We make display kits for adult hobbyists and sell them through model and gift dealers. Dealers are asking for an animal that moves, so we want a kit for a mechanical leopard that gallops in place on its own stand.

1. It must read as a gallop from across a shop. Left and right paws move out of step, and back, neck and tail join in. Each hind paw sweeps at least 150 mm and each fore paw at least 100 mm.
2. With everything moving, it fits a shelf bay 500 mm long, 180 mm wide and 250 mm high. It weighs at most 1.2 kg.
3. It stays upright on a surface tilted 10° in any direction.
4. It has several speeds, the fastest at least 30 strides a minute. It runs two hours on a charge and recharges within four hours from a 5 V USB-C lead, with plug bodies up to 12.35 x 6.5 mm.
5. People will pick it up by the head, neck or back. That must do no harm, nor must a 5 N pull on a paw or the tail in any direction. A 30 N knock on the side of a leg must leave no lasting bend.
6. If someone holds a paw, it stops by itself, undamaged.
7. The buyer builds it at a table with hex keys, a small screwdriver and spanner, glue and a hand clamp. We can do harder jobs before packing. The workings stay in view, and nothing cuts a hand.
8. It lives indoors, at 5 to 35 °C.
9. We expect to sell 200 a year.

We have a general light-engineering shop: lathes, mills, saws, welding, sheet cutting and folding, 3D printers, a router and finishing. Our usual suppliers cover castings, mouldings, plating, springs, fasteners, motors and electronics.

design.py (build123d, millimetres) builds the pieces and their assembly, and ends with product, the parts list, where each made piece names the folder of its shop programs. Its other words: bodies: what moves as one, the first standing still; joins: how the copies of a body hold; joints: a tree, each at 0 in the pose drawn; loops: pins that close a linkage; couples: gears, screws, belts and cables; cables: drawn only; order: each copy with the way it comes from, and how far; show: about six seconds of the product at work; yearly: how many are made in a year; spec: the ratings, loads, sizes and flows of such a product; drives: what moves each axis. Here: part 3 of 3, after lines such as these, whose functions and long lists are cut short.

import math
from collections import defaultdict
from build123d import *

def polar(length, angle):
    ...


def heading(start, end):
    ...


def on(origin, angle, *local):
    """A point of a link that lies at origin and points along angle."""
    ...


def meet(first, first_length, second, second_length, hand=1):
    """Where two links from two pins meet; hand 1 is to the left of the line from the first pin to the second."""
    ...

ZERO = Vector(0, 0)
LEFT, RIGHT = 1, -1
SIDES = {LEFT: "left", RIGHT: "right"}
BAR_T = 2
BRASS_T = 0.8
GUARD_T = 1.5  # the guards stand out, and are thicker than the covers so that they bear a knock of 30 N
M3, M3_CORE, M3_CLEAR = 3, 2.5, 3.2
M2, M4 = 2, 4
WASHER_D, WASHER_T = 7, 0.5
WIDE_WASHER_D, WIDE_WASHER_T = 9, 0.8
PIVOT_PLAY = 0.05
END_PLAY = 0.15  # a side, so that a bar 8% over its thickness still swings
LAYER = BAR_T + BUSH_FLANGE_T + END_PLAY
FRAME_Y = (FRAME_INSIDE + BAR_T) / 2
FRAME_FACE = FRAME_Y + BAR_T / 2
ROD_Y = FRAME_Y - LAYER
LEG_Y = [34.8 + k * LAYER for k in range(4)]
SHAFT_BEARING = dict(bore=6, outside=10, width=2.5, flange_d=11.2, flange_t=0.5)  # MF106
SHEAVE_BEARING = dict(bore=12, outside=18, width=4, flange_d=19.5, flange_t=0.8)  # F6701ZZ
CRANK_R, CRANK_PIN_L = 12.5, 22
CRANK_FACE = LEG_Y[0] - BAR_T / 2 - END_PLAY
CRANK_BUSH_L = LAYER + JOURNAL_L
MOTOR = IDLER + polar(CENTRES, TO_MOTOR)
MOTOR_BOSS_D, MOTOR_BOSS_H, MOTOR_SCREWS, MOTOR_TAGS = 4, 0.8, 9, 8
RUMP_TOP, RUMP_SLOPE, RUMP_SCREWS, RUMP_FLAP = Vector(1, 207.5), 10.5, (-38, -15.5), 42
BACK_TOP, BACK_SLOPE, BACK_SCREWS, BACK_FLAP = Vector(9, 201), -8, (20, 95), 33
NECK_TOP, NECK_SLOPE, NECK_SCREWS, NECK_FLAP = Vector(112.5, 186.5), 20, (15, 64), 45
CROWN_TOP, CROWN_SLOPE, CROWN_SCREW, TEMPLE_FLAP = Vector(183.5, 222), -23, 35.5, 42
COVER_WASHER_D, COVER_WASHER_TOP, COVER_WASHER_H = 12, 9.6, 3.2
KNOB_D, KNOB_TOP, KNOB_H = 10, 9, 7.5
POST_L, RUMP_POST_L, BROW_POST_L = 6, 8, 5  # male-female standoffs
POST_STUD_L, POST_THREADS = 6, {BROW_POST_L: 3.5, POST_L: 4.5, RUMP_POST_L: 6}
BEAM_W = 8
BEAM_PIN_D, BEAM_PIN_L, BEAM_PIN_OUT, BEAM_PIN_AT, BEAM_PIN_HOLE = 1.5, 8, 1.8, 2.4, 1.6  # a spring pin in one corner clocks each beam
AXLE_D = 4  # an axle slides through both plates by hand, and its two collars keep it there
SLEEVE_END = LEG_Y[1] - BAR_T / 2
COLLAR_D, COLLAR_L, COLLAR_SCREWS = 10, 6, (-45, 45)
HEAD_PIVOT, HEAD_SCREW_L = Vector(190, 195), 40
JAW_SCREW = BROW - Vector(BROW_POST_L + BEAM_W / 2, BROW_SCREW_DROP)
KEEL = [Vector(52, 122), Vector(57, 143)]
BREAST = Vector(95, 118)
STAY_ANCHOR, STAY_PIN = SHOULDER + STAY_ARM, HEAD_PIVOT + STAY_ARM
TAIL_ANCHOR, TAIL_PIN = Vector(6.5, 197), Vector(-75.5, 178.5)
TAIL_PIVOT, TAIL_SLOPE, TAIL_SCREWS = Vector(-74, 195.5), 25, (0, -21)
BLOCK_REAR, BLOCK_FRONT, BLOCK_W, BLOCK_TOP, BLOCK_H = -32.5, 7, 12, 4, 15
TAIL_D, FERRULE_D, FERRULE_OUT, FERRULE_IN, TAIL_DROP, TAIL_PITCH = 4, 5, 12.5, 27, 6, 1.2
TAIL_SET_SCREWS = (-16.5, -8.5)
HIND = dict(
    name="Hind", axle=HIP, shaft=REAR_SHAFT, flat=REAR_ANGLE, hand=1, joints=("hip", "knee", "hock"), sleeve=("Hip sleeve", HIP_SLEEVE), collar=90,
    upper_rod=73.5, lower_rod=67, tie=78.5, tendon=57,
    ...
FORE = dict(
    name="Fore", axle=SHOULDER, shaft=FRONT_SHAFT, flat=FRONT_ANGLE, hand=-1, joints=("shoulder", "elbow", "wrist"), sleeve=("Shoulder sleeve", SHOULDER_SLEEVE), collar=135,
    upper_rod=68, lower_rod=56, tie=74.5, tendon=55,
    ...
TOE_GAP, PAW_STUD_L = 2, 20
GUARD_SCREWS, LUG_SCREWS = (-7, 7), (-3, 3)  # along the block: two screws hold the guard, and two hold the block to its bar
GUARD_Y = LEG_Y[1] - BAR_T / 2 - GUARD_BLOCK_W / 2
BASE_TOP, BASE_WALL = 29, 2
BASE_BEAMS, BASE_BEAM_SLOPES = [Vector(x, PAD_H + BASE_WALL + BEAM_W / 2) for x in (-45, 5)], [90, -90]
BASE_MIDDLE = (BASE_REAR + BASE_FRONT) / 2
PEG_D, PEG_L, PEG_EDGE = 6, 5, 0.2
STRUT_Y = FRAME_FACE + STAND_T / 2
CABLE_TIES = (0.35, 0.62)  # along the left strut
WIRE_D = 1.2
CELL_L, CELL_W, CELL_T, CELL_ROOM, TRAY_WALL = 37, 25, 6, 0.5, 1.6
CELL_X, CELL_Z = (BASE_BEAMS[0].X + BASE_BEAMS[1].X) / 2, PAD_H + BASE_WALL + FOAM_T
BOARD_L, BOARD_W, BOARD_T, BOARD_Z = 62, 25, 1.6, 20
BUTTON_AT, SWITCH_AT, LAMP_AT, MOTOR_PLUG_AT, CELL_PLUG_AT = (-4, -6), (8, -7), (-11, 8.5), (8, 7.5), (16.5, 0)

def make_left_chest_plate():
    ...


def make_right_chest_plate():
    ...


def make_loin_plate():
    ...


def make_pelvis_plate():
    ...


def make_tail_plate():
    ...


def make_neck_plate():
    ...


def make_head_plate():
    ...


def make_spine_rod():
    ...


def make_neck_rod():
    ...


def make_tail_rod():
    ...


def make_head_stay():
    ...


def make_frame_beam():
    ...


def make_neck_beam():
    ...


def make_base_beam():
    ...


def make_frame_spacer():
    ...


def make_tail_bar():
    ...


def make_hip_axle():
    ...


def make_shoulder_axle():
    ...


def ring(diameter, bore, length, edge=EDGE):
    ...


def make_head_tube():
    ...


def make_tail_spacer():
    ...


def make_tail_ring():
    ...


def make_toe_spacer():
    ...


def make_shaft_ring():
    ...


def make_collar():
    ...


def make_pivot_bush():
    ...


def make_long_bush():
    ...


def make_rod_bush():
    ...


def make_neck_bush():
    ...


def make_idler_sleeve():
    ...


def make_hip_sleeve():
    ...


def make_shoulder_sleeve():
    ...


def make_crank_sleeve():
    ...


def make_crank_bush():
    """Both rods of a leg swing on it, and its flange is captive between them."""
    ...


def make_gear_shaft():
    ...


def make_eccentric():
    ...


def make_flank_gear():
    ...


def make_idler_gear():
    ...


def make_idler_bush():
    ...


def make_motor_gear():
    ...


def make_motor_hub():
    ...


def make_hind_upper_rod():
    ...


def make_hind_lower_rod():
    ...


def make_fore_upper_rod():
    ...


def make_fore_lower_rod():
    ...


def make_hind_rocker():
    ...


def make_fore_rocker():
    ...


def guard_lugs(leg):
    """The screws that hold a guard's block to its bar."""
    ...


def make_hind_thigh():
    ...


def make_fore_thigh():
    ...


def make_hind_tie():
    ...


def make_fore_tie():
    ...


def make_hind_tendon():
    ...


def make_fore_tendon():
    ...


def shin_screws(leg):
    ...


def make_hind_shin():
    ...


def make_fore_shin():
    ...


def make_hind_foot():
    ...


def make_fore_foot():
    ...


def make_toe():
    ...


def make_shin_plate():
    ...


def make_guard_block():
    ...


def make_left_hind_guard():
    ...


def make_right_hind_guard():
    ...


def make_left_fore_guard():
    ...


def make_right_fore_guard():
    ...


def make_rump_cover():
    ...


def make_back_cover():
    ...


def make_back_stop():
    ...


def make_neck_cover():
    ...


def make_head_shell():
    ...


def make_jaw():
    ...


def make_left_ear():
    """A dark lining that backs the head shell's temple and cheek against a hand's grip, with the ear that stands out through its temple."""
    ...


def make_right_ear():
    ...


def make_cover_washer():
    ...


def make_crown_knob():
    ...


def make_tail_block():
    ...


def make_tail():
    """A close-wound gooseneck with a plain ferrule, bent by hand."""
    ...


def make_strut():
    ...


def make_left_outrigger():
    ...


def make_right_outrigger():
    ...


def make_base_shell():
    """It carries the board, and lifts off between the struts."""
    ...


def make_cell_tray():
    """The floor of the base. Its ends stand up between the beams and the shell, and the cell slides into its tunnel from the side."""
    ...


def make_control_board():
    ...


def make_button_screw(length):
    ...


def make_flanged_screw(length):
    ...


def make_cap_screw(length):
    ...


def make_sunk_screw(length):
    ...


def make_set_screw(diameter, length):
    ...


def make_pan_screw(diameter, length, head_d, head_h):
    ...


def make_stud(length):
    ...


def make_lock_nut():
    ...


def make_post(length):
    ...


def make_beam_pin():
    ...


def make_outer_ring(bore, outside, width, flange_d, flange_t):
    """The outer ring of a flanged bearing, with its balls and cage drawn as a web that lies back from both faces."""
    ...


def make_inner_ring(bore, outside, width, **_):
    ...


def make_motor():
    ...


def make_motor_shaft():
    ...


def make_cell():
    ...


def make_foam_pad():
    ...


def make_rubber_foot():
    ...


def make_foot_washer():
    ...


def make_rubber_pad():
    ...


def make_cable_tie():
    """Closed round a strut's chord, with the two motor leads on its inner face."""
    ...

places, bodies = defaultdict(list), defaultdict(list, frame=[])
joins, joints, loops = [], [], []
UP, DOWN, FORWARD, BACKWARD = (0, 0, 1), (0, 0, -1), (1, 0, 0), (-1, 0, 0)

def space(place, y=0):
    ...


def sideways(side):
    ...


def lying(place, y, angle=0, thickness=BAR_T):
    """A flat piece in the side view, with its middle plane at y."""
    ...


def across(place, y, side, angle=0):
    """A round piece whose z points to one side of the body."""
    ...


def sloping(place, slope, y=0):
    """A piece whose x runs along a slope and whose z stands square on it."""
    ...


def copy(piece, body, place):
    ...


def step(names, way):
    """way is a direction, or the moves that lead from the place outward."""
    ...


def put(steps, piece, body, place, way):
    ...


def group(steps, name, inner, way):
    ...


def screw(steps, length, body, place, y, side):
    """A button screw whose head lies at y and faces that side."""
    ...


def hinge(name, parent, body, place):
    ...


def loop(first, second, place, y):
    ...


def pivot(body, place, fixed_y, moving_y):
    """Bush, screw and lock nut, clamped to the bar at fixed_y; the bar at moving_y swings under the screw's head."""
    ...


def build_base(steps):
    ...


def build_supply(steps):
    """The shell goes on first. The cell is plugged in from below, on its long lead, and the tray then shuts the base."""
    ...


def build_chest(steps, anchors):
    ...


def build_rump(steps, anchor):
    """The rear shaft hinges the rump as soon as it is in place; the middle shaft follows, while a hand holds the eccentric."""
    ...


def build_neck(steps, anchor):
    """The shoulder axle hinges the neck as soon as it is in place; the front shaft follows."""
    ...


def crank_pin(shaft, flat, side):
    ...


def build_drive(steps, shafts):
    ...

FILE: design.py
def build_leg(steps, leg, side, trunk, crank):
    name, hand, axle, out = leg["name"], leg["hand"], leg["axle"], sideways(side)
    label = f"{SIDES[side]} {name.lower()}"
    pin = crank_pin(leg["shaft"], leg["flat"], side)
    turn = lambda start, end, own: heading(start, end) - heading(ZERO, own)
    top = meet(axle, leg["rocker_top"].length, pin, leg["upper_rod"], hand)
    rod = meet(axle, leg["thigh_rod"].length, pin, leg["lower_rod"], -hand)
    rocker_angle, thigh_angle = heading(axle, top), turn(axle, rod, leg["thigh_rod"])
    back = on(axle, rocker_angle, leg["rocker_heel"])
    knee, sinew = on(axle, thigh_angle, leg["thigh"], 0), on(axle, thigh_angle, leg["thigh_tendon"])
    calf = meet(knee, leg["shin_tie"].length, back, leg["tie"], hand)
    shin_angle = turn(knee, calf, leg["shin_tie"])
    ankle = on(knee, shin_angle, leg["shin"], 0)
    heel = meet(ankle, leg["foot_tendon"].length, sinew, leg["tendon"], hand)
    foot_angle = turn(ankle, heel, leg["foot_tendon"])
    paw = on(ankle, foot_angle, leg["foot"], 0)
    bars = {  # origin, angle, layer
        "lower rod": (pin, heading(pin, rod), LEG_Y[0]), "upper rod": (pin, heading(pin, top), LEG_Y[1]),
        "thigh": (axle, thigh_angle, LEG_Y[1]), "rocker": (axle, rocker_angle, LEG_Y[2]), "shin": (knee, shin_angle, LEG_Y[2]),
        "tie": (back, heading(back, calf), leg["tie_y"]), "tendon": (sinew, heading(sinew, heel), leg["tendon_y"]), "foot": (ankle, foot_angle, leg["foot_y"]),
    }
    body = {bar: f"{label} {bar}" for bar in bars}

    # The leg is built flat, from its innermost layer outward, and goes on by its sleeve and its crank bush
    names = {bar: copy(f"{name} {bar}", body[bar], lying(place, side * y, angle)) for bar, (place, angle, y) in bars.items()}
    layers = [(bars[bar][2], step([names[bar]], out)) for bar in bars]
    piece, ((_, reach), *_) = leg["sleeve"]
    hub = copy(piece, body["thigh"], across(axle, side * (SLEEVE_END - reach), side))
    joins.append([hub, names["thigh"], "press"])
    layers.append((0, step([hub], out)))
    pivots = {"top": (top, "upper rod", "rocker"), "rod": (rod, "lower rod", "thigh"), "back": (back, "tie", "rocker"), "knee": (knee, "thigh", "shin"),
              "calf": (calf, "tie", "shin"), "sinew": (sinew, "thigh", "tendon"), "heel": (heel, "foot", "tendon"), "ankle": (ankle, "foot", "shin")}
    for key, (place, *pair) in pivots.items():
        way = -1 if key in leg["nuts_out"] else 1
        fixed, swinging = sorted(pair, key=lambda bar: way * bars[bar][2])
        inner_y, outer_y = sorted(bars[bar][2] for bar in pair)
        sleeve, bolt, nut = pivot(body[fixed], place, side * bars[fixed][2], side * bars[swinging][2])
        layers += [(inner_y + BAR_T / 2, step([sleeve], out)), (outer_y + 0.5, step([bolt], sideways(way * side))), (outer_y + 0.6, step([nut], sideways(-way * side)))]
    layers.append((LEG_Y[0] + BAR_T / 2, step([copy("Crank bush", crank, across(pin, side * (CRANK_FACE + LAYER), -side))], out)))
    inner = [s for _, s in sorted(layers, key=lambda layer: layer[0])]

    for way in (1, -1):
        y = side * leg["foot_y"]
        put(inner, "Toe spacer", body["foot"], across(paw, y + way * BAR_T / 2, way), sideways(way))
        put(inner, "Toe", body["foot"], lying(paw, y + way * (BAR_T + TOE_GAP), foot_angle + leg["toe_angle"]), sideways(way))
    toes = 1.5 * BAR_T + TOE_GAP
    if leg is HIND:
        put(inner, "Paw stud", body["foot"], across(paw, side * (leg["foot_y"] + PAW_STUD_L / 2), side), out)
        put(inner, "Lock nut", body["foot"], across(paw, side * (leg["foot_y"] + toes), side), out)
    else:
        screw(inner, 16, body["foot"], paw, side * (leg["foot_y"] + toes), side)
    put(inner, "Lock nut", body["foot"], across(paw, side * (leg["foot_y"] - toes), -side), sideways(-side))

    face = LEG_Y[2] + BAR_T / 2
    put(inner, "Shin plate", body["shin"], lying(on(knee, shin_angle, leg["shin_plate"], 0), side * (face + BRASS_T / 2), shin_angle, BRASS_T), out)
    for place in shin_screws(leg):
        put(inner, "Plate screw", body["shin"], across(on(knee, shin_angle, place), side * (face + BRASS_T), side), out)

    carrier, (origin, angle, _) = body[leg["guard_on"]], bars[leg["guard_on"]]
    slope = angle + leg["guard_angle"]
    seat = Plane(space(on(origin, angle, leg["guard"]), side * GUARD_Y), x_dir=space(polar(1, slope)), z_dir=space(polar(1, slope + 90 * hand)))
    away = tuple(-seat.z_dir)
    put(inner, "Guard block", carrier, seat.location * Pos(leg["guard_block"], 0, 0), sideways(-side))
    for lug in guard_lugs(leg):
        screw(inner, 8, carrier, on(origin, angle, lug), side * (LEG_Y[1] + BAR_T / 2), side)
    put(inner, f"{label} guard".capitalize(), carrier, seat.location * Pos(0, 0, -GUARD_T), away)
    for x in GUARD_SCREWS:
        put(inner, "Screw M3x8", carrier, seat.location * Pos(leg["guard_block"] + x, 0, -GUARD_T) * Rot(180, 0, 0), away)

    group(steps, f"{label} leg", inner, out)
    collar_y = LEG_Y[2] + BAR_T / 2 + END_PLAY + PIVOT_PLAY
    put(steps, "Collar", trunk, across(axle, side * collar_y, side, leg["collar"]), out)
    for angle in COLLAR_SCREWS:
        radial = polar(1, leg["collar"] + angle)
        put(steps, "Set screw M3x3", trunk, Plane(space(axle + radial * ((AXLE_D - PIVOT_PLAY) / 2 + 3), side * (collar_y + COLLAR_L / 2)), z_dir=space(radial)).location, space(radial))
    put(steps, "Washer", crank, across(pin, side * (CRANK_FACE + CRANK_BUSH_L), side), out)
    put(steps, "Lock nut", crank, across(pin, side * (CRANK_FACE + CRANK_BUSH_L + WASHER_T), side), out)

    for joint, parent, bar in zip(leg["joints"], (trunk, body["thigh"], body["shin"]), ("thigh", "shin", "foot")):
        hinge(f"{SIDES[side]} {joint}", parent, body[bar], bars[bar][0])
    for parent, bar in ((body["thigh"], "rocker"), (crank, "upper rod"), (crank, "lower rod"), (body["rocker"], "tie"), (body["thigh"], "tendon")):
        hinge(body[bar], parent, body[bar], bars[bar][0])
    for place, first, second in ((top, "upper rod", "rocker"), (rod, "lower rod", "thigh"), (calf, "tie", "shin"), (heel, "tendon", "foot")):
        loop(body[first], body[second], place, side * bars[second][2])


def build_armour(steps):
    brow = Plane(space(JAW_SCREW + Vector(BEAM_W / 2, 0)), z_dir=FORWARD).location
    put(steps, f"Post {BROW_POST_L}", "head", brow, FORWARD)
    for piece, body, top, slope, screws, post, washer, height, length in (
        ("Rump cover", "rump", RUMP_TOP, RUMP_SLOPE, RUMP_SCREWS, RUMP_POST_L, "Cover washer", COVER_WASHER_H, 8),
        ("Back cover", "frame", BACK_TOP, BACK_SLOPE, BACK_SCREWS, POST_L, "Cover washer", COVER_WASHER_H, 8),
        ("Neck cover", "neck", NECK_TOP, NECK_SLOPE, NECK_SCREWS, POST_L, "Cover washer", COVER_WASHER_H, 8),
        ("Head shell", "head", CROWN_TOP, CROWN_SLOPE, [CROWN_SCREW], POST_L, "Crown knob", KNOB_H, 12),
    ):
        face, up = sloping(top, slope), space(polar(1, slope + 90))
        for x in screws:
            put(steps, f"Post {post}", body, face * Pos(x, 0, -BRASS_T - post), up)
        put(steps, piece, body, face * Pos(0, 0, -BRASS_T), up)
        for x in screws:
            put(steps, washer, body, face * Pos(x, 0, 0), up)
            put(steps, f"Sunk screw M3x{length}", body, face * Pos(x, 0, height), up)
    put(steps, "Washer", "head", brow * Pos(0, 0, BROW_POST_L + BRASS_T), FORWARD)
    put(steps, "Screw M3x4", "head", brow * Pos(0, 0, BROW_POST_L + BRASS_T + WASHER_T), FORWARD)
    block = sloping(TAIL_PIVOT, TAIL_SLOPE)
    put(steps, "Tail", "tail", block * Pos(BLOCK_REAR - FERRULE_OUT, 0, -TAIL_DROP), space(polar(-1, TAIL_SLOPE)))
    for x in TAIL_SET_SCREWS:
        put(steps, "Set screw M4x6", "tail", block * Pos(x, 0, FERRULE_D / 2 - TAIL_DROP + 6), space(polar(1, TAIL_SLOPE + 90)))


CHORD = heading(BASE_BEAMS[1], KEEL[0])
TIE_PLACES = [BASE_BEAMS[1] + (KEEL[0] - BASE_BEAMS[1]) * share for share in CABLE_TIES]


def build_kit():
    steps = []
    anchors = {LEFT: pivot("tail rod", TAIL_ANCHOR, ROD_Y, FRAME_Y), RIGHT: pivot("head stay", STAY_ANCHOR, -ROD_Y, -FRAME_Y)}
    build_base(steps)
    build_chest(steps, anchors)
    shafts = build_rump(steps, anchors[LEFT]) | build_neck(steps, anchors[RIGHT])
    build_drive(steps, shafts)
    for side in SIDES:
        build_leg(steps, HIND, side, "rump", "rear crank")
        build_leg(steps, FORE, side, "frame", "front crank")
    build_armour(steps)
    for place in TIE_PLACES:
        name = copy("Cable tie", "frame", sloping(place, CHORD - 90, STRUT_Y - WIRE_D / 2 - 0.1))
        steps.append({"put": [name], "in_place": "tied"})
        joins.append([name, "Strut-1", "tie"])  # a ratchet band that is pulled shut
    build_supply(steps)
    return steps


order = build_kit()


def copies(piece, part):
    return [place * part for place in places[piece]]


if __name__ == "__main__":
    assembly = Compound(children=[
        *copies("Left chest plate", make_left_chest_plate()),  # Left chest plate
        *copies("Right chest plate", make_right_chest_plate()),  # Right chest plate
        *copies("Loin plate", make_loin_plate()),  # Loin plate
        *copies("Pelvis plate", make_pelvis_plate()),  # Pelvis plate
        *copies("Tail plate", make_tail_plate()),  # Tail plate
        *copies("Neck plate", make_neck_plate()),  # Neck plate
        *copies("Head plate", make_head_plate()),  # Head plate
        *copies("Spine rod", make_spine_rod()),  # Spine rod
        *copies("Neck rod", make_neck_rod()),  # Neck rod
        *copies("Tail rod", make_tail_rod()),  # Tail rod
        *copies("Head stay", make_head_stay()),  # Head stay
        *copies("Frame beam", make_frame_beam()),  # Frame beam
        *copies("Neck beam", make_neck_beam()),  # Neck beam
        *copies("Base beam", make_base_beam()),  # Base beam
        *copies("Frame spacer", make_frame_spacer()),  # Frame spacer
        *copies("Tail bar", make_tail_bar()),  # Tail bar
        *copies("Hip axle", make_hip_axle()),  # Hip axle
        *copies("Shoulder axle", make_shoulder_axle()),  # Shoulder axle
        *copies("Hip sleeve", make_hip_sleeve()),  # Hip sleeve
        *copies("Shoulder sleeve", make_shoulder_sleeve()),  # Shoulder sleeve
        *copies("Head tube", make_head_tube()),  # Head tube
        *copies("Tail spacer", make_tail_spacer()),  # Tail spacer
        *copies("Tail ring", make_tail_ring()),  # Tail ring
        *copies("Toe spacer", make_toe_spacer()),  # Toe spacer
        *copies("Shaft ring", make_shaft_ring()),  # Shaft ring
        *copies("Collar", make_collar()),  # Collar
        *copies("Pivot bush", make_pivot_bush()),  # Pivot bush
        *copies("Long bush", make_long_bush()),  # Long bush
        *copies("Rod bush", make_rod_bush()),  # Rod bush
        *copies("Neck bush", make_neck_bush()),  # Neck bush
        *copies("Crank bush", make_crank_bush()),  # Crank bush
        *copies("Crank sleeve", make_crank_sleeve()),  # Crank sleeve
        *copies("Idler sleeve", make_idler_sleeve()),  # Idler sleeve
        *copies("Gear shaft", make_gear_shaft()),  # Gear shaft
        *copies("Eccentric", make_eccentric()),  # Eccentric
        *copies("Flank gear", make_flank_gear()),  # Flank gear
        *copies("Idler gear", make_idler_gear()),  # Idler gear
        *copies("Idler bush", make_idler_bush()),  # Idler bush
        *copies("Motor gear", make_motor_gear()),  # Motor gear
        *copies("Motor hub", make_motor_hub()),  # Motor hub
        *copies("Hind upper rod", make_hind_upper_rod()),  # Hind upper rod
        *copies("Hind lower rod", make_hind_lower_rod()),  # Hind lower rod
        *copies("Fore upper rod", make_fore_upper_rod()),  # Fore upper rod
        *copies("Fore lower rod", make_fore_lower_rod()),  # Fore lower rod
        *copies("Hind rocker", make_hind_rocker()),  # Hind rocker
        *copies("Fore rocker", make_fore_rocker()),  # Fore rocker
        *copies("Hind thigh", make_hind_thigh()),  # Hind thigh
        *copies("Fore thigh", make_fore_thigh()),  # Fore thigh
        *copies("Hind tie", make_hind_tie()),  # Hind tie
        *copies("Fore tie", make_fore_tie()),  # Fore tie
        *copies("Hind tendon", make_hind_tendon()),  # Hind tendon
        *copies("Fore tendon", make_fore_tendon()),  # Fore tendon
        *copies("Hind shin", make_hind_shin()),  # Hind shin
        *copies("Fore shin", make_fore_shin()),  # Fore shin
        *copies("Hind foot", make_hind_foot()),  # Hind foot
        *copies("Fore foot", make_fore_foot()),  # Fore foot
        *copies("Toe", make_toe()),  # Toe
        *copies("Shin plate", make_shin_plate()),  # Shin plate
        *copies("Guard block", make_guard_block()),  # Guard block
        *copies("Left hind guard", make_left_hind_guard()),  # Left hind guard
        *copies("Right hind guard", make_right_hind_guard()),  # Right hind guard
        *copies("Left fore guard", make_left_fore_guard()),  # Left fore guard
        *copies("Right fore guard", make_right_fore_guard()),  # Right fore guard
        *copies("Rump cover", make_rump_cover()),  # Rump cover
        *copies("Back cover", make_back_cover()),  # Back cover
        *copies("Back stop", make_back_stop()),  # Back stop
        *copies("Neck cover", make_neck_cover()),  # Neck cover
        *copies("Head shell", make_head_shell()),  # Head shell
        *copies("Jaw", make_jaw()),  # Jaw
        *copies("Left ear", make_left_ear()),  # Left ear
        *copies("Right ear", make_right_ear()),  # Right ear
        *copies("Cover washer", make_cover_washer()),  # Cover washer
        *copies("Crown knob", make_crown_knob()),  # Crown knob
        *copies("Tail block", make_tail_block()),  # Tail block
        *copies("Tail", make_tail()),  # Tail
        *copies("Strut", make_strut()),  # Strut
        *copies("Left outrigger", make_left_outrigger()),  # Left outrigger
        *copies("Right outrigger", make_right_outrigger()),  # Right outrigger
        *copies("Base shell", make_base_shell()),  # Base shell
        *copies("Cell tray", make_cell_tray()),  # Cell tray
        *copies("Control board", make_control_board()),  # Control board
        *copies("Motor", make_motor()),  # Motor
        *copies("Motor shaft", make_motor_shaft()),  # Motor shaft
        *copies("Shaft bearing", make_outer_ring(**SHAFT_BEARING)),  # Shaft bearing
        *copies("Shaft bearing ring", make_inner_ring(**SHAFT_BEARING)),  # Shaft bearing ring
        *copies("Sheave bearing", make_outer_ring(**SHEAVE_BEARING)),  # Sheave bearing
        *copies("Sheave bearing ring", make_inner_ring(**SHEAVE_BEARING)),  # Sheave bearing ring
        *copies("Cell", make_cell()),  # Cell
        *copies("Foam pad", make_foam_pad()),  # Foam pad
        *copies("Rubber foot", make_rubber_foot()),  # Rubber foot
        *copies("Foot washer", make_foot_washer()),  # Foot washer
        *copies("Rubber pad", make_rubber_pad()),  # Rubber pad
        *copies("Cable tie", make_cable_tie()),  # Cable tie

        *copies("Screw M3x4", make_button_screw(4)),  # Screw M3x4
        *copies("Screw M3x6", make_button_screw(6)),  # Screw M3x6
        *copies("Screw M3x8", make_button_screw(8)),  # Screw M3x8
        *copies("Screw M3x10", make_button_screw(10)),  # Screw M3x10
        *copies("Screw M3x12", make_button_screw(12)),  # Screw M3x12
        *copies("Screw M3x16", make_button_screw(16)),  # Screw M3x16
        *copies("Screw M3x22", make_button_screw(22)),  # Screw M3x22
        *copies("Head screw", make_cap_screw(HEAD_SCREW_L)),  # Head screw
        *copies("Pivot screw M3x10", make_flanged_screw(10)),  # Pivot screw M3x10
        *copies("Pivot screw M3x12", make_flanged_screw(12)),  # Pivot screw M3x12
        *copies("Crank pin", make_button_screw(CRANK_PIN_L)),  # Crank pin
        *copies("Sunk screw M3x8", make_sunk_screw(8)),  # Sunk screw M3x8
        *copies("Sunk screw M3x12", make_sunk_screw(12)),  # Sunk screw M3x12
        *copies("Set screw M3x3", make_set_screw(3, 3)),  # Set screw M3x3
        *copies("Set screw M3x4", make_set_screw(3, 4)),  # Set screw M3x4
        *copies("Set screw M4x6", make_set_screw(4, 6)),  # Set screw M4x6
        *copies("Post 5", make_post(BROW_POST_L)),  # Post 5
        *copies("Post 6", make_post(POST_L)),  # Post 6
        *copies("Post 8", make_post(RUMP_POST_L)),  # Post 8
        *copies("Base peg", ring(PEG_D, M3_CLEAR, PEG_L, PEG_EDGE)),  # Base peg
        *copies("Beam pin", make_beam_pin()),  # Beam pin
        *copies("Plate screw", make_pan_screw(M2, 3, 4, 1.6)),  # Plate screw
        *copies("Motor screw", make_pan_screw(1.6, 3, 3.2, 1.3)),  # Motor screw
        *copies("Board screw", make_pan_screw(2.2, 6.5, 4.2, 1.8)),  # Board screw
        *copies("Paw stud", make_stud(PAW_STUD_L)),  # Paw stud
        *copies("Lock nut", make_lock_nut()),  # Lock nut
        *copies("Washer", ring(WASHER_D, M3_CLEAR, WASHER_T, edge=0)),  # Washer
        *copies("Wide washer", ring(WIDE_WASHER_D, M3_CLEAR, WIDE_WASHER_T, edge=0)),  # Wide washer
    ])


def made(material, finish, *names):
    return {name: {"folder": name.lower().replace(" ", "_"), "material": material, "finish": finish} for name in names}


def bought(name, material, finish, grams, **more):
    return {"bought": name, "material": material, "finish": finish, "grams": grams, **more}


def m3_thread(male, start, end):
    return {"male": male, "d": M3, "pitch": 0.5, "from": [0, 0, start], "to": [0, 0, end]}


def flanged_screw(length):
    return bought(f"flanged button head screw ISO 7380-2 M3 x {length}, stainless A2", "stainless steel", "stainless steel", round(0.3 + 0.044 * length, 2), threads=[m3_thread(True, 0, -length)])


def motor_lead(offset, finish):
    """From the keyed plug on the base, up the inside of the left strut, to a tag of the motor."""
    y, along = FRAME_FACE - WIRE_D / 2 - 0.1, space(polar(1, CHORD))
    return {"d": WIRE_D, "finish": finish, "through": [
        ["frame", (BASE_MIDDLE + MOTOR_PLUG_AT[0] + offset, MOTOR_PLUG_AT[1], BOARD_Z + BOARD_T), UP],
        ["frame", (BASE_MIDDLE + MOTOR_PLUG_AT[0] + offset, MOTOR_PLUG_AT[1], BASE_TOP + 2), UP],
        *[["frame", space(on(place, CHORD, 0, -offset), y), along] for place in TIE_PLACES],
        ["frame", space(KEEL[0] + Vector(4 + offset, -11 - offset), 10), space(polar(1, 35))],
        ["frame", space(BREAST + Vector(-8, 7 - offset), 10), space(polar(1, 20))],
        ["frame", space(MOTOR + Vector(offset * MOTOR_TAGS / 2, -9), 11.8), UP],
        ["frame", space(MOTOR + Vector(offset * MOTOR_TAGS / 2, -0.9), 11.8), UP],
    ]}


def cell_lead(pin, finish):
    """From the cell's protection board to the keyed plug under the control board. A loop over the tunnel lets the tray drop 80 while a hand works the plug."""
    start, bend, offset = CELL_X - CELL_L / 2 + 1.5, 3 * WIRE_D, pin * (WIRE_D + 0.1)
    low, high = CELL_Z + CELL_T + TRAY_WALL + WIRE_D, BOARD_Z - 2.5
    return {"d": WIRE_D, "finish": finish, "through": [
        ["frame", (start, 8 + offset, CELL_Z + CELL_T), UP],
        ["frame", (start + bend, 8 + offset, CELL_Z + CELL_T + bend), FORWARD],
        ["frame", (-24, 8 + offset, low), FORWARD],
        ["frame", (-15 + offset, -1, low), sideways(RIGHT)],
        ["frame", (-24, -10 - offset, low), BACKWARD],
        ["frame", (-41, -10 - offset, low), BACKWARD],
        ["frame", (-46 - offset, -5, low), sideways(LEFT)],
        ["frame", (-41, offset, low), FORWARD],
        ["frame", (-22, offset, high), FORWARD],
        ["frame", (BASE_MIDDLE + CELL_PLUG_AT[0], 2 * pin, high), FORWARD],
    ]}


SHAFT_BEARING_NAME = "flanged ball bearing MF106, 6 x 10 x 2.5, greased"
SHEAVE_BEARING_NAME = "flanged ball bearing F6701ZZ, 12 x 18 x 4, shielded"
MOTOR_NAME = "micro metal gear motor N20, 298:1, 3 V, 40 rpm"
FOOT_NAME = "rubber foot 12 x 6, screw hole M3, 3 kg"
product = {
    "name": "Mechanical running leopard",
    "yearly": 200,
    "pieces": {
        **made("aluminium 5052-H32", "aluminium", "Left chest plate", "Right chest plate", "Loin plate", "Pelvis plate", "Tail plate", "Neck plate", "Head plate",
               "Spine rod", "Neck rod", "Tail rod", "Head stay", "Toe", "Strut", "Left outrigger", "Right outrigger",
               *[f"{leg} {bar}" for leg in ("Hind", "Fore") for bar in ("upper rod", "lower rod", "rocker", "thigh", "tie", "shin", "tendon", "foot")]),
        **made("aluminium 6061-T6", "aluminium", "Frame beam", "Neck beam", "Base beam", "Toe spacer", "Tail block", "Guard block", "Cover washer", "Crown knob"),
        **made("brass C260", "brass", "Rump cover", "Back cover", "Back stop", "Neck cover", "Head shell", "Jaw", "Shin plate",  # all half-hard
               "Left hind guard", "Right hind guard", "Left fore guard", "Right fore guard"),
        **made("brass C360", "brass", "Pivot bush", "Long bush", "Rod bush", "Neck bush", "Crank bush", "Eccentric", "Shaft ring", "Motor hub"),
        **made("brass C360", "nickel", "Hip sleeve", "Shoulder sleeve"),
        **made("phosphor bronze", "bronze", "Idler bush"),
        **made("stainless steel 17-4PH", "stainless steel", "Hip axle", "Shoulder axle"),  # bought aged to H900 and ground to size
        **made("stainless steel 303", "stainless steel", "Gear shaft", "Collar", "Frame spacer", "Tail bar",
               "Head tube", "Tail spacer", "Tail ring", "Idler sleeve", "Crank sleeve"),
        **made("PLA", "#262626 plastic", "Flank gear", "Idler gear", "Motor gear", "Left ear", "Right ear", "Base shell", "Cell tray"),
        **made("FR4", "green", "Control board"),
        **{f"Screw M3x{length}": {"bought": f"ISO7380 M3x{length}", "finish": "stainless steel"} for length in (4, 6, 8, 10, 12, 16, 22)},
        **{f"Pivot screw M3x{length}": flanged_screw(length) for length in (10, 12)},
        **{f"Sunk screw M3x{length}": {"bought": f"ISO10642 M3x{length}", "finish": "stainless steel"} for length in (8, 12)},
        **{f"Set screw {size}": {"bought": f"ISO4026 {size}", "finish": "stainless steel"} for size in ("M3x3", "M3x4", "M4x6")},
        **{f"Post {length}": bought(f"male-female hexagon standoff M3 x {length} + {POST_STUD_L}, 5.5 across flats, brass", "brass", "brass", round(0.32 + 0.18 * length, 2),
                                    threads=[m3_thread(True, -0.75, -POST_STUD_L), m3_thread(False, length, length - depth)]) for length, depth in POST_THREADS.items()},
        "Base peg": bought(f"aluminium round spacer M3 x {PEG_L}, plain, outside {PEG_D}", "aluminium", "aluminium", 0.28),
        "Beam pin": bought(f"slotted spring pin ISO 8752 {BEAM_PIN_D} x {BEAM_PIN_L}, heavy duty, 1.58 kN", "spring steel", "oiled spring steel", 0.066, flexible=True),
        "Crank pin": {"bought": f"ISO7380 M3x{CRANK_PIN_L}", "finish": "stainless steel"},
        "Head screw": {"bought": f"ISO4762 M3x{HEAD_SCREW_L}", "finish": "stainless steel"},
        "Plate screw": {"bought": "ISO7045 M2x3", "finish": "stainless steel"},
        "Motor screw": {"bought": "ISO7045 M1.6x3"},
        "Board screw": {"bought": "TAPPING 2.2x6.5"},
        "Paw stud": {"bought": f"ROD M3x{PAW_STUD_L}", "finish": "stainless steel"},
        "Lock nut": {"bought": "ISO10511 M3", "finish": "stainless steel"},
        "Washer": {"bought": "ISO7089 M3", "finish": "stainless steel"},
        "Wide washer": bought("large or penny washer ISO7093 M3, 9 x 0.8, zinc steel", "mild steel", "zinc steel", 0.35),
        "Shaft bearing": bought(SHAFT_BEARING_NAME, "bearing steel", "steel", 0.45),
        "Shaft bearing ring": bought(SHAFT_BEARING_NAME, "bearing steel", "steel", 0.2),
        "Sheave bearing": bought(SHEAVE_BEARING_NAME, "bearing steel", "steel", 2.4),
        "Sheave bearing ring": bought(SHEAVE_BEARING_NAME, "bearing steel", "steel", 1),
        "Motor": bought(MOTOR_NAME, "steel", "zinc steel", 8.5, threads=[
            {"male": False, "d": 1.6, "pitch": 0.35, "from": [s * MOTOR_SCREWS / 2, 0, 0], "to": [s * MOTOR_SCREWS / 2, 0, -1.5]} for s in (1, -1)]),
        "Motor shaft": bought(MOTOR_NAME, "steel", "steel", 1.5),
        "Cell": bought("lithium pouch cell 602535, 3.7 V, 0.5 Ah, with protection board, thermistor and JST PH plug on 120 mm leads", "cell in aluminium foil", "aluminium", 10.5),
        "Foam pad": bought("soft foam tape 20 wide, 3 thick, adhesive on one side, 25 long", "foam", "black foam", 0.1),
        "Tail": bought("miniature gooseneck 4 mm x 110, plain 5 mm ferrule", "stainless steel", "stainless steel", 11),
        "Rubber foot": bought(FOOT_NAME, "rubber", "black rubber", 0.54),
        "Foot washer": bought(FOOT_NAME, "zinc steel", "zinc steel", 0.37),
        "Rubber pad": bought("self-adhesive rubber foot 8 x 2.2, 1 kg", "rubber", "black rubber", 0.12),
        "Cable tie": bought("cable tie 2.5 x 100, nylon, 80 N", "PA6", "black plastic", 0.1, flexible=True),
    },
    "bodies": dict(bodies),
    "joins": joins,  # screws in tapped holes and set screws also get a drop of removable thread locker
    "joints": joints,  # every pivot, sleeve, plain bush and gear tooth gets a film of PTFE grease as it goes in
    "loops": loops,
    "couples": [
        {"follows": "idler", "drive": "motor", "ratio": -1, "between": ["Idler gear-1", "Motor gear-1"]},
        {"follows": "front crank", "drive": "idler", "ratio": -1, "between": ["Flank gear-1", "Idler gear-1"]},
        {"follows": "middle shaft", "drive": "front crank", "ratio": -1, "between": ["Flank gear-3", "Flank gear-1"]},
        {"follows": "rear crank", "drive": "middle shaft", "ratio": -1, "between": ["Flank gear-5", "Flank gear-3"]},
        {"follows": "middle shaft", "drive": "front crank", "ratio": -1, "between": ["Flank gear-4", "Flank gear-2"]},
        {"follows": "rear crank", "drive": "middle shaft", "ratio": -1, "between": ["Flank gear-6", "Flank gear-4"]},
    ],
    # With the weights, every pivot and the four meshes, a stride asks 0.016 N m in the mean and 0.046 at most; run dry, at a friction of 0.3, 0.027 and 0.064.
    "drives": [{"joint": "motor", "by": ["Motor-1", "Motor shaft-1"], "rated": 0.065, "peak": 0.24, "speed": 240}],
    # Charging rail: USB-C socket J1, 5 V, 0.25 A, to the charger U1, which reads the cell's thermistor by the white lead.
    # Cell rail: 3.7 V, 0.6 A at stall, by the red and black cell leads to the plug BT1, then through the fuse F1 and the 4 A transistor Q2.
    # Stop: the slide switch SW1 carries only the gate current of Q2, under 0.5 mA; open, it cuts the rail to the motor and to U2.
    # Motor: U2 pulses Q1 at 19 kHz, and takes the next of five duties, 0.4 to 0.8, at each press of SW2; the two motor leads run from J2. There is no brake or encoder.
    # Jam guard: the stride takes under 0.2 A. U2 divides the reading of the shunt R11 by the duty, and stops the motor above 0.25 A, or 5 N at the teeth.
    # A slow stall stays under that current, so U2 also reads the motor's own voltage by R15 in a pause every 0.1 s, and stops it if it stands. F1 is for a short circuit.
    "cables": [motor_lead(1, "red plastic"), motor_lead(-1, "black plastic"), cell_lead(-1, "red plastic"), cell_lead(0, "black plastic"), cell_lead(1, "white plastic")],
    "order": order,
    "show": [{"move": {"motor": 300}, "seconds": 2.4, "steady": True}, {"move": {"motor": 1080}, "seconds": 3.6, "steady": True}],
    "spec": {"grams": 1000, "size": [400, 150, 220], "volts": 3.7},
}
